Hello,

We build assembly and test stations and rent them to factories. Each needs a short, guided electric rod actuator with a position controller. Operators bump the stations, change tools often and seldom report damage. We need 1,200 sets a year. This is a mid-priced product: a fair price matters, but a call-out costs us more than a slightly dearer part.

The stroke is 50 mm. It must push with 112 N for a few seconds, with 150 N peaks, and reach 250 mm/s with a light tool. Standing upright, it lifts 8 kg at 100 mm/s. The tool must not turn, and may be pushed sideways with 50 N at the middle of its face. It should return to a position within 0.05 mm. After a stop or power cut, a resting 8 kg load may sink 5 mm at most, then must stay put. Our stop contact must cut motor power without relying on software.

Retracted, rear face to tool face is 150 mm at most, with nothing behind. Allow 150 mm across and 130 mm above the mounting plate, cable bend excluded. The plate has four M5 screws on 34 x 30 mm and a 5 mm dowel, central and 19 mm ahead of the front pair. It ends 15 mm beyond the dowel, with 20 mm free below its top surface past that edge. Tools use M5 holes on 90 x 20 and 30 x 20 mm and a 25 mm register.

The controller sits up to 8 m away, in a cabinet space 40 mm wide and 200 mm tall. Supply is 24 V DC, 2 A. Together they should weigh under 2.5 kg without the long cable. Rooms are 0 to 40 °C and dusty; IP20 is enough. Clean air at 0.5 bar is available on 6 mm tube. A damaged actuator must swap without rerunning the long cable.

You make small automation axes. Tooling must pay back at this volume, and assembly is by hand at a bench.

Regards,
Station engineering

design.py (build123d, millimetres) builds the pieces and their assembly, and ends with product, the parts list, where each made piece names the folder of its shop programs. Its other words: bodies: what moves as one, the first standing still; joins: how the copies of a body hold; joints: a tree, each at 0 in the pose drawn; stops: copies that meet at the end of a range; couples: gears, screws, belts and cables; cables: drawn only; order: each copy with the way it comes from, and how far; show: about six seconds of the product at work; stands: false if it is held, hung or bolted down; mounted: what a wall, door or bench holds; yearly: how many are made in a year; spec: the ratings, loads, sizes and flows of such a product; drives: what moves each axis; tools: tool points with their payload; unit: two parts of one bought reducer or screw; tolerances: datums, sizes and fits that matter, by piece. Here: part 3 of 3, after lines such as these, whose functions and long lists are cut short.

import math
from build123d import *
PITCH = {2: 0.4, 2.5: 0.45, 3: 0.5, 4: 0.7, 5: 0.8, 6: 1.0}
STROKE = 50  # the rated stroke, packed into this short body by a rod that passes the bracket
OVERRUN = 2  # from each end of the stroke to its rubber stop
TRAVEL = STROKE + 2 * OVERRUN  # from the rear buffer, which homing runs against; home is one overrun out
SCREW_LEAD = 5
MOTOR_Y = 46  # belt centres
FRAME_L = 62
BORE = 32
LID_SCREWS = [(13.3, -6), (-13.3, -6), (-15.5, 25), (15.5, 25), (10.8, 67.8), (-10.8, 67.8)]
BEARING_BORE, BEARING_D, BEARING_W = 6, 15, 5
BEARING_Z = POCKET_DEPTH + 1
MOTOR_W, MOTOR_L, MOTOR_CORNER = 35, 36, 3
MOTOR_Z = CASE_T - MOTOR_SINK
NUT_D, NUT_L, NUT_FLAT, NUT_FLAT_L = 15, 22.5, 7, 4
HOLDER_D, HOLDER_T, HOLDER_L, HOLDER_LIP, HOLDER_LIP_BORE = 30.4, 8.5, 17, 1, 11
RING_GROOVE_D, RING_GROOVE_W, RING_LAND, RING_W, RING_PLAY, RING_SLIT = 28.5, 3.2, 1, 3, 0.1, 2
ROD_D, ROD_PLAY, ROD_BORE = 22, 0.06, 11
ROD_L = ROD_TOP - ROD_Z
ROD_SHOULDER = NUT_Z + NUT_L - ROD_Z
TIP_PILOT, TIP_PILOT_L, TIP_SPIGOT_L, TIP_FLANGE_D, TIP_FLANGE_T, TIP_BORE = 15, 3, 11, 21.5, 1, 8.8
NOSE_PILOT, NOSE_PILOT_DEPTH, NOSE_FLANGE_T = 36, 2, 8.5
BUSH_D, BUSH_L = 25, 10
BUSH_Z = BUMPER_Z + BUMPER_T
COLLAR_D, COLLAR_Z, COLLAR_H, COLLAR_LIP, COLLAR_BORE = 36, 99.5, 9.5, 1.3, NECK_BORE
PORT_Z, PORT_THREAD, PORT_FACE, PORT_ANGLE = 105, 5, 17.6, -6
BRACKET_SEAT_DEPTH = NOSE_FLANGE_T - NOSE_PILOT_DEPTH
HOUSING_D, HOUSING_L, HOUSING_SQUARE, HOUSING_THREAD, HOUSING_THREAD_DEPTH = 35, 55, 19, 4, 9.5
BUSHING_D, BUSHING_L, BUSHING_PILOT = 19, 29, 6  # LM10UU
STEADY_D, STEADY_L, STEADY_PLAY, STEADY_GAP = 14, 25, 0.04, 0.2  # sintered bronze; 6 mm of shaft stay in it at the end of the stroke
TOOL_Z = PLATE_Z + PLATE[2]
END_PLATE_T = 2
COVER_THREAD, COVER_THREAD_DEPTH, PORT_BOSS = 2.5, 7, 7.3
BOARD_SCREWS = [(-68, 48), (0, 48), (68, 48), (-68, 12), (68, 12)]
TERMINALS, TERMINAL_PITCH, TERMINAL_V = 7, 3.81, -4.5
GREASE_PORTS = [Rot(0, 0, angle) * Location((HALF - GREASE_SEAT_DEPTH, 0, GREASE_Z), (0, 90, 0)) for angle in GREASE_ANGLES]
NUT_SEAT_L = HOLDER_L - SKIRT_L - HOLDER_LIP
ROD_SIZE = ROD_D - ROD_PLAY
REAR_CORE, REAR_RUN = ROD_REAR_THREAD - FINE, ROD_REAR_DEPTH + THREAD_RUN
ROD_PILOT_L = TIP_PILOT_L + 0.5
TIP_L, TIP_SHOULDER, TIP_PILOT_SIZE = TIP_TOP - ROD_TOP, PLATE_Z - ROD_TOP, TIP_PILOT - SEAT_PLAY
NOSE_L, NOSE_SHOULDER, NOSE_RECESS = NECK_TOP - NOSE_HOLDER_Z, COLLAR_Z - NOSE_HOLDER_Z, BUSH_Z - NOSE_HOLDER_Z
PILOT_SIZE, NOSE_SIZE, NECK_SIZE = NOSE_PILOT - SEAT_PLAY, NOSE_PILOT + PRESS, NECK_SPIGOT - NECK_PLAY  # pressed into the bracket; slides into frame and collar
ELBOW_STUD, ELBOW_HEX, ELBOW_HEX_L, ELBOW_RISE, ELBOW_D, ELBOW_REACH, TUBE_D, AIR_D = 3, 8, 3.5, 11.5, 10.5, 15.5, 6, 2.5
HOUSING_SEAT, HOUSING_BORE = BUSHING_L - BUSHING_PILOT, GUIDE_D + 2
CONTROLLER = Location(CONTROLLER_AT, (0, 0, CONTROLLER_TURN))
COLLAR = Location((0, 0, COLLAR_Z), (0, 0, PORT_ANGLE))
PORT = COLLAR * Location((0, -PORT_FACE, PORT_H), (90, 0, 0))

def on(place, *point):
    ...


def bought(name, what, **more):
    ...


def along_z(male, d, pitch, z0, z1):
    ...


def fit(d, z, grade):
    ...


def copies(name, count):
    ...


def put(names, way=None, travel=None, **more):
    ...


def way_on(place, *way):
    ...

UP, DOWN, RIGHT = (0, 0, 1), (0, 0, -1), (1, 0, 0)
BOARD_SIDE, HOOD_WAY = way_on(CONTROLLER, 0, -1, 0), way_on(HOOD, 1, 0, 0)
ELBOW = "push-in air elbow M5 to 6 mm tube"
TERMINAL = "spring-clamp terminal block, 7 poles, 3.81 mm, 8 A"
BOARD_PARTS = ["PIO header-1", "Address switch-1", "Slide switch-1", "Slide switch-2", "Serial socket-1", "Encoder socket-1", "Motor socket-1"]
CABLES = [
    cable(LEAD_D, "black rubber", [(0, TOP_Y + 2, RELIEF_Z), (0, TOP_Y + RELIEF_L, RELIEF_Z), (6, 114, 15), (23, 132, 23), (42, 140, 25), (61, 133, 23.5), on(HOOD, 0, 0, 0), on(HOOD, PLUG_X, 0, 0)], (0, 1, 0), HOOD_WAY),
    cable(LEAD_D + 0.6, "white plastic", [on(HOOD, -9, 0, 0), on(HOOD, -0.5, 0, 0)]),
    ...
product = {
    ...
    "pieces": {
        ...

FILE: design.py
        **bought("Rod bush", "PTFE-lined wrapped bronze bush 22 x 25 x 10", material="bronze", finish="bronze", grams=9),
        **bought("Rod wiper", "lip wiper ring 22 x 26 x 3, NBR, without spring", material="rubber NBR", finish="black rubber", grams=0.4),
        **bought("Air elbow stud", ELBOW, material="brass", finish="nickel", grams=2, threads=[along_z(True, PORT_THREAD, PITCH[PORT_THREAD], 0, -ELBOW_STUD)]),
        **bought("Air elbow", ELBOW, material="PBT", finish="black plastic", grams=2.5),
        **bought("Strain relief", "ribbed strain relief moulded onto the 8 mm lead, for a square notch of 10", material="rubber CR", finish="black rubber", grams=3),
        **bought("Plug hood", "connector hood with ribbed cable boot for 8 mm cable", material="rubber CR", finish="black rubber", grams=15),
        **bought("Lead connector", "wire-to-wire connector, 18 poles, 2.5 mm, 3 A, keyed receptacle", material="PA6", finish="black plastic", grams=4),
        **bought("Extension plug", "wire-to-wire plug, 18 poles, 2.5 mm, 3 A, keyed", material="PA6", finish="black plastic", grams=4),
        **bought("Winding plug", "crimp plug JST XH, 4 poles, 3 A, keyed", material="PA6", finish="white plastic", grams=0.4),
        **bought("Brake plug", "crimp plug JST PH, 2 poles, 2 A, keyed", material="PA6", finish="white plastic", grams=0.1),
        **bought("Cable tie", "cable tie 4.8 x 200", material="PA6", finish="#22b14c plastic", grams=1, flexible=True),
        **bought("Encoder board socket", "board socket JST GH, 6 poles, top entry, keyed", material="PA6", finish="white plastic", grams=0.2),
        **bought("Encoder board plug", "crimp plug JST GH, 6 poles, keyed", material="PA6", finish="white plastic", grams=0.2),
        **bought("Encoder spacer", "brass spacer sleeve 5 x 2.2 x 1", material="brass", finish="brass", grams=0.15),
        **bought("Cap sleeve", "brass spacer sleeve 3.5 x 2.2 x 1.5", material="brass", finish="brass", grams=0.1),
        **bought("PIO header", "latching ribbon header, 40 poles, 1.27 mm, right angle", material="PBT", finish="black plastic", grams=8),
        **bought("Header latch", "ejector latch for ribbon header", material="PBT", finish="black plastic", grams=0.3),
        **bought("Address switch", "rotary code switch, 16 positions, right angle", material="PA6", finish="#e8e2c0 plastic", grams=0.7),
        **bought("Slide switch", "slide switch, one pole, right angle, 30 V 0.3 A", material="PA6", finish="light grey plastic", grams=0.6),
        **bought("Serial socket", "mini-DIN socket, 8 poles, right angle", material="PBT", finish="dark grey plastic", grams=4),
        **bought("Encoder socket", "board socket JST PHD, 16 poles, side entry, keyed", material="PA6", finish="#f0ecd8 plastic", grams=1),
        **bought("Motor socket", "board socket, 6 poles, 2.5 mm, 5 A, side entry, keyed", material="PBT", finish="black plastic", grams=2.5),
        **bought("Terminal block", TERMINAL, material="PA6", finish="#5aa860 plastic", grams=9),
        **bought("Terminal lever", TERMINAL, material="PA6", finish="orange plastic", grams=0.1),
        **bought("Encoder plug", "crimp plug JST PHD, 16 poles, keyed", material="PA6", finish="#f0ecd8 plastic", grams=1),
        **bought("Motor plug", "crimp plug, 6 poles, 2.5 mm, 5 A, keyed", material="PBT", finish="black plastic", grams=2),
        **bought("Case screw", "ISO4762 M4x16", finish="zinc steel"),
        **bought("Bracket screw", "ISO4762 M6x16", finish="zinc steel"),
        **bought("Motor screw", "ISO4762 M3x12"),
        **bought("Brake screw", "ISO4762 M2.5x12", finish="zinc steel"),
        **bought("Cover screw", "ISO4762 M2.5x12", finish="zinc steel"),
        **bought("Shaft screw", "ISO4762 M5x20", finish="zinc steel"),
        **bought("Lid screw", "ISO10642 M2x6", finish="zinc steel"),
        **bought("Retainer screw", "ISO10642 M2x6"),
        **bought("End plate screw", "countersunk screw with cross recess, ISO 7046 M2.5 x 8", material="steel", finish="zinc steel", grams=0.35,
                 threads=[along_z(True, COVER_THREAD, PITCH[COVER_THREAD], -END_PLATE_T, -8)]),
        **bought("Housing screw", "ISO10642 M4x16", finish="zinc steel"),
        **bought("Grease port screw", "ISO7380 M4x4", finish="zinc steel"),
        **bought("Encoder screw", "ISO7045 M2x8"),
        **bought("Board screw", "ISO7045 M3x5"),
        **bought("Pulley set screw", "ISO4026 M3x4"),
        **bought("Nut set screw", "ISO4026 M2.5x6"),
        **bought("Collar set screw", "ISO4026 M2.5x3"),
        **bought("Disc set screw", "ISO4026 M2x3"),

        **bought("Lock nut", "ISO4035 M5x0.5"),
        **bought("Dowel", "ISO2338 3x8"),
        **bought("Motor washer", "ISO7089 M3"),
        **bought("Standoff", "STANDOFF M3x4"),
    },
    "bodies": {
        "body": [],
        "rod": ["Ball nut-1", "Nut holder-1", "Nut set screw-1", "Wear ring-1", "Rod-1", "Rod tip-1", "Tool plate-1", *copies("Guide shaft", 2), *copies("Shaft screw", 2)],
        "screw": ["Ball screw-1", *copies("Bearing inner ring", 2), *copies("Bearing spacer", 2), *copies("Belt flange", 2), "Screw pulley-1", "Lock nut-1"],
        "rotor": ["Motor rotor-1", "Motor pulley-1", "Pulley set screw-1", "Brake disc-1", "Encoder disc-1", "Disc set screw-1"],
    },
    # Thread-locking fluid goes on the set screws, the lock nut, the retainer, motor, brake and shaft screws, and the fine threads of rod and tip.
    "joins": [
        ["Rear buffer-1", "Rear case-1", "press"], *[[name, "Nose holder-1", "press"] for name in ("Bumper-1", "Rod bush-1", "Rod wiper-1")],
        ["Nose holder-1", "Guide bracket-1", "press"],
        *[[name, "Frame-1", "press"] for name in copies("Dowel", 3)],
        *[[name, "Encoder cap-1", "press"] for name in copies("Cap sleeve", 2)],
        *[[f"Steady bush-{k}", f"Bushing housing-{k}", "press"] for k in (1, 2)],
        ["Wear ring-1", "Nut holder-1", "snap"], ["Controller case-1", "Controller base-1", "snap"],
        ["Lead connector-1", "Plug hood-1", "press"],
        ["Winding plug-1", "Motor stator-1", "press"], ["Brake plug-1", "Brake body-1", "press"], ["Encoder board plug-1", "Encoder board socket-1", "press"],
        ["Extension plug-1", "Lead connector-1", "press"], ["Encoder plug-1", "Encoder socket-1", "press"], ["Motor plug-1", "Motor socket-1", "press"],
        *[[name, "Controller base-1", "press"] for name in copies("Standoff", len(BOARD_SCREWS))],  # self-clinching
        ["Encoder board socket-1", "Encoder board-1", "solder"], *[[name, "Controller board-1", "solder"] for name in (*BOARD_PARTS, "Terminal block-1")],
        ["Front overlay-1", "Controller case-1", "glue"],
        ["Air elbow-1", "Air elbow stud-1", "press"],  # one bought fitting, whose elbow swivels on its stud
        *[[name, "PIO header-1", "press"] for name in copies("Header latch", 2)],  # the latches pivot in the bought header
    ],
    "joints": [
        {"name": "stroke", "type": "slide", "on": "body", "moves": "rod", "at": [0, 0, BUSH_Z], "axis": UP, "range": [0, TRAVEL]},
        {"name": "screw", "type": "hinge", "on": "body", "moves": "screw", "at": [0, 0, BEARING_Z + BEARING_W], "axis": UP},
        {"name": "motor", "type": "hinge", "on": "body", "moves": "rotor", "at": [0, MOTOR_Y, MOTOR_Z + MOTOR_L / 2], "axis": UP},
    ],
    "stops": [{"joint": "stroke", "at": 0, "between": ["Nut holder-1", "Rear buffer-1"]}, {"joint": "stroke", "at": TRAVEL, "between": ["Nut holder-1", "Bumper-1"]}],
    "couples": [
        {"follows": "screw", "drive": "stroke", "ratio": -360 / SCREW_LEAD, "between": ["Ball screw-1", "Ball nut-1"], "unit": True},
        {"follows": "motor", "drive": "screw", "between": ["Motor pulley-1", "Screw pulley-1"], "belt": "Belt-1"},
    ],
    # The bridges' 2.5 A give 0.18 N m. With 85% through belt and screw and 5 N of wiper drag, 112 N ask 0.11 N m and 150 N ask 0.145.
    # Full push and full speed are not had together: 8 kg are lifted at 0.2 g (115 N) up to 160 mm/s, and 50 N are left at 250 mm/s.
    "drives": [{"joint": "stroke", "by": ["Motor stator-1", "Motor rotor-1"], "rated": 112, "peak": 150, "speed": 250, "brake": True}],
    "tools": [{"on": "Tool plate-1", "at": [0, 0, TOOL_Z], "payload_kg": 8}],
    "cables": CABLES,
    "order": [
        put("Rear case-1"),
        put(["Bearing outer ring-1", "Bearing inner ring-1"], UP, 15),
        put(["Bearing outer ring-2", "Bearing inner ring-2"], UP, 10),
        put("Bearing retainer-1", UP, 5),
        put(copies("Retainer screw", 4), UP, 10),
        put("Rear buffer-1", UP, 12),
        {"group": "rod", "steps": [
            put("Nut holder-1"),
            put(["Ball screw-1", "Ball nut-1"], UP, 45),
            put("Nut set screw-1", RIGHT, 12),
            put("Wear ring-1", UP, 86),
            put("Rod-1", UP, 78),
            put("Rod tip-1", UP, 14),
            put("Bearing spacer-2", DOWN, 26)]},
        put("@rod", UP, 30),
        put("Bearing spacer-1", DOWN, 16),
        put("Belt flange-1", DOWN, 15),
        put("Screw pulley-1", DOWN, 14),
        {"group": "frame", "steps": [put("Frame-1"), put(copies("Dowel", 2), DOWN, 7), put("Dowel-3", UP, 7), put("Grease port screw-1", RIGHT, 10)]},
        put("@frame", UP, 115),
        put(copies("Case screw", 4), DOWN, 32),
        {"group": "motor", "steps": [
            put(["Motor stator-1", "Motor rotor-1"]),
            put("Motor pulley-1", DOWN, 18),
            put("Pulley set screw-1", RIGHT, 20),
            put(["Brake body-1", "Brake disc-1"], UP, 26),
            put(copies("Brake screw", 2), UP, 18),
            put(copies("Encoder spacer", 2), UP, 14),
            {"group": "encoder board", "steps": [put("Encoder board-1"), put("Encoder board socket-1", UP, 5)]},
            put("@encoder board", UP, 12),
            put("Encoder disc-1", UP, 8),
            put("Disc set screw-1", RIGHT, 16),
            {"group": "cap", "steps": [put("Encoder cap-1"), put(copies("Cap sleeve", 2), DOWN, 3)]},
            put("@cap", UP, 12),
            put(copies("Encoder screw", 2), UP, 18)]},
        put("@motor", UP, 130),
        put(copies("Motor washer", 4), DOWN, 15),
        put(copies("Motor screw", 4), DOWN, 28),  # tightened once the belt is on and the motor is pulled along its slots
        put("Belt-1", DOWN, 14),
        put("Belt flange-2", DOWN, 8),
        put("Lock nut-1", DOWN, 8),
        put("Strain relief-1", path=[[0, 0, 14], [0, 10, 0]]),
        put("Winding plug-1", path=[[0, 0, -7], [0, 12, 0]]),
        put("Brake plug-1", path=[[0, 0, -6], [0, 12, 0]]),
        put("Encoder board plug-1", UP, 12),
        put("Motor cover-1", UP, 115),
        put(copies("Cover screw", 2), DOWN, 30),
        put("End plate-1", UP, 50),
        put(copies("End plate screw", 2), UP, 12),
        put("Belt lid-1", DOWN, 5),
        put(copies("Lid screw", len(LID_SCREWS)), DOWN, 10),
        {"group": "nose", "steps": [put("Nose holder-1"), put("Rod bush-1", DOWN, 20), put("Bumper-1", DOWN, 10), put("Rod wiper-1", UP, 5)]},
        *[{"group": f"guide {k}", "steps": [put(f"Bushing housing-{k}"), put(f"Steady bush-{k}", UP, 55), put(f"Ball bushing-{k}", UP, 30)]} for k in (1, 2)],
        {"group": "bracket", "steps": [
            put("Guide bracket-1"),
            put("@nose", DOWN, 22),
            put("Nose collar-1", UP, 8),
            put("Collar set screw-1", way_on(COLLAR, 0, 1, 0), 10),
            put("@guide 1", DOWN, 8),
            put("@guide 2", DOWN, 8),
            put(copies("Housing screw", 8), UP, 20)]},
        put("@bracket", UP, 105),
        put(copies("Bracket screw", 4), UP, 36),
        put(["Air elbow stud-1", "Air elbow-1"], way_on(PORT, 0, 0, 1), 10),
        put("Tool plate-1", UP, 22),  # tightened on the tip with the rod run out; the two then turn together until the shafts line up
        put(copies("Guide shaft", 2), DOWN, 120),
        put(copies("Shaft screw", 2), UP, 28),
        put("Grease port screw-2", way_on(GREASE_PORTS[1], 0, 0, 1), 60),
        put("Plug hood-1", UP, 40),  # hood and connector come on the lead, with its strain relief
        put("Lead connector-1", HOOD_WAY, 28),
        put("Extension plug-1", HOOD_WAY, 22),
        put(copies("Cable tie", 2), in_place="tied"),
        {"group": "controller", "steps": [
            put("Controller base-1"),
            put(copies("Standoff", len(BOARD_SCREWS)), way_on(CONTROLLER, 0, 1, 0), 10),
            {"group": "board", "steps": [put("Controller board-1"), put(BOARD_PARTS, BOARD_SIDE, 10), put(["Terminal block-1", *copies("Terminal lever", TERMINALS)], BOARD_SIDE, 10)]},
            put("@board", UP, 70),
            put(copies("Board screw", len(BOARD_SCREWS)), BOARD_SIDE, 28),
            put("Controller case-1", UP, 85),
            put("Front overlay-1", UP, 16),
            put(copies("Header latch", 2), UP, 10)]},  # they come with the header, pass the window shut and are then swung open
        put("@controller", UP, 20),
        put(["Encoder plug-1", "Motor plug-1"], UP, 20),
    ],
    "show": [
        {"move": {"stroke": OVERRUN + STROKE - 10}, "seconds": 1},
        {"move": {"stroke": OVERRUN + STROKE}, "seconds": 1.2, "steady": True},
        {"move": {"stroke": OVERRUN}, "seconds": 1.2},
        {"move": {"stroke": OVERRUN + STROKE / 2}, "seconds": 0.7},
        {"move": {"stroke": OVERRUN + STROKE}, "seconds": 0.7},
        {"move": {"stroke": OVERRUN}, "seconds": 1.2},
    ],
    "tolerances": {
        "Frame": {"features": [fit(BORE, FRAME_L / 4, "H7")]},
        "Nut holder": {"features": [fit(NUT_D, HOLDER_L - NUT_SEAT_L / 2, "H7"), fit(RING_GROOVE_D, RING_LAND + RING_GROOVE_W / 2, "h8")]},
        "Wear ring": {"features": [fit(BORE - RING_PLAY, RING_W / 2, "h9")]},
        "Rod": {"features": [fit(ROD_SIZE, ROD_L / 2, "h7"), fit(NUT_D, (REAR_RUN + ROD_SHOULDER) / 2, "H7"), fit(TIP_PILOT, ROD_L - ROD_PILOT_L / 2, "H7")]},
        "Rod tip": {"features": [fit(TIP_PILOT_SIZE, -TIP_PILOT_L / 2, "h7")]},
        "Nose holder": {"features": [fit(NOSE_SIZE, NOSE_FLANGE_T / 2, "h6"), fit(BUSH_D, NOSE_RECESS + BUSH_L / 2, "H7")]},
        "Guide bracket": {"features": [fit(NOSE_PILOT, BRACKET_SEAT_DEPTH / 2, "H6")]},
        "Bushing housing": {"features": [fit(BUSHING_D, HOUSING_L - HOUSING_SEAT / 2, "H7"), fit(STEADY_D, HOUSING_L - HOUSING_SEAT - STEADY_L / 2, "H7")]},
    },
    "stands": False,
    "mounted": ["Frame-1", "Controller base-1"],
    "spec": {
        "grams": 2000,  # actuator 1700 and controller 300, without the extension cable
        "volts": 24, "watts": 48, "ip": 20,
        "loads": [{"on": "Tool plate-1", "newtons": 112, "way": DOWN, "at": [0, 0, TOOL_Z]}],
        "flows": [{"of": "air", "bar": 0.5, "in": list(on(PORT, ELBOW_REACH, 0, ELBOW_RISE)), "out": [ROD_D / 2, 0, COLLAR_Z + COLLAR_H - COLLAR_LIP / 2], "bore": 2}],
    },
}
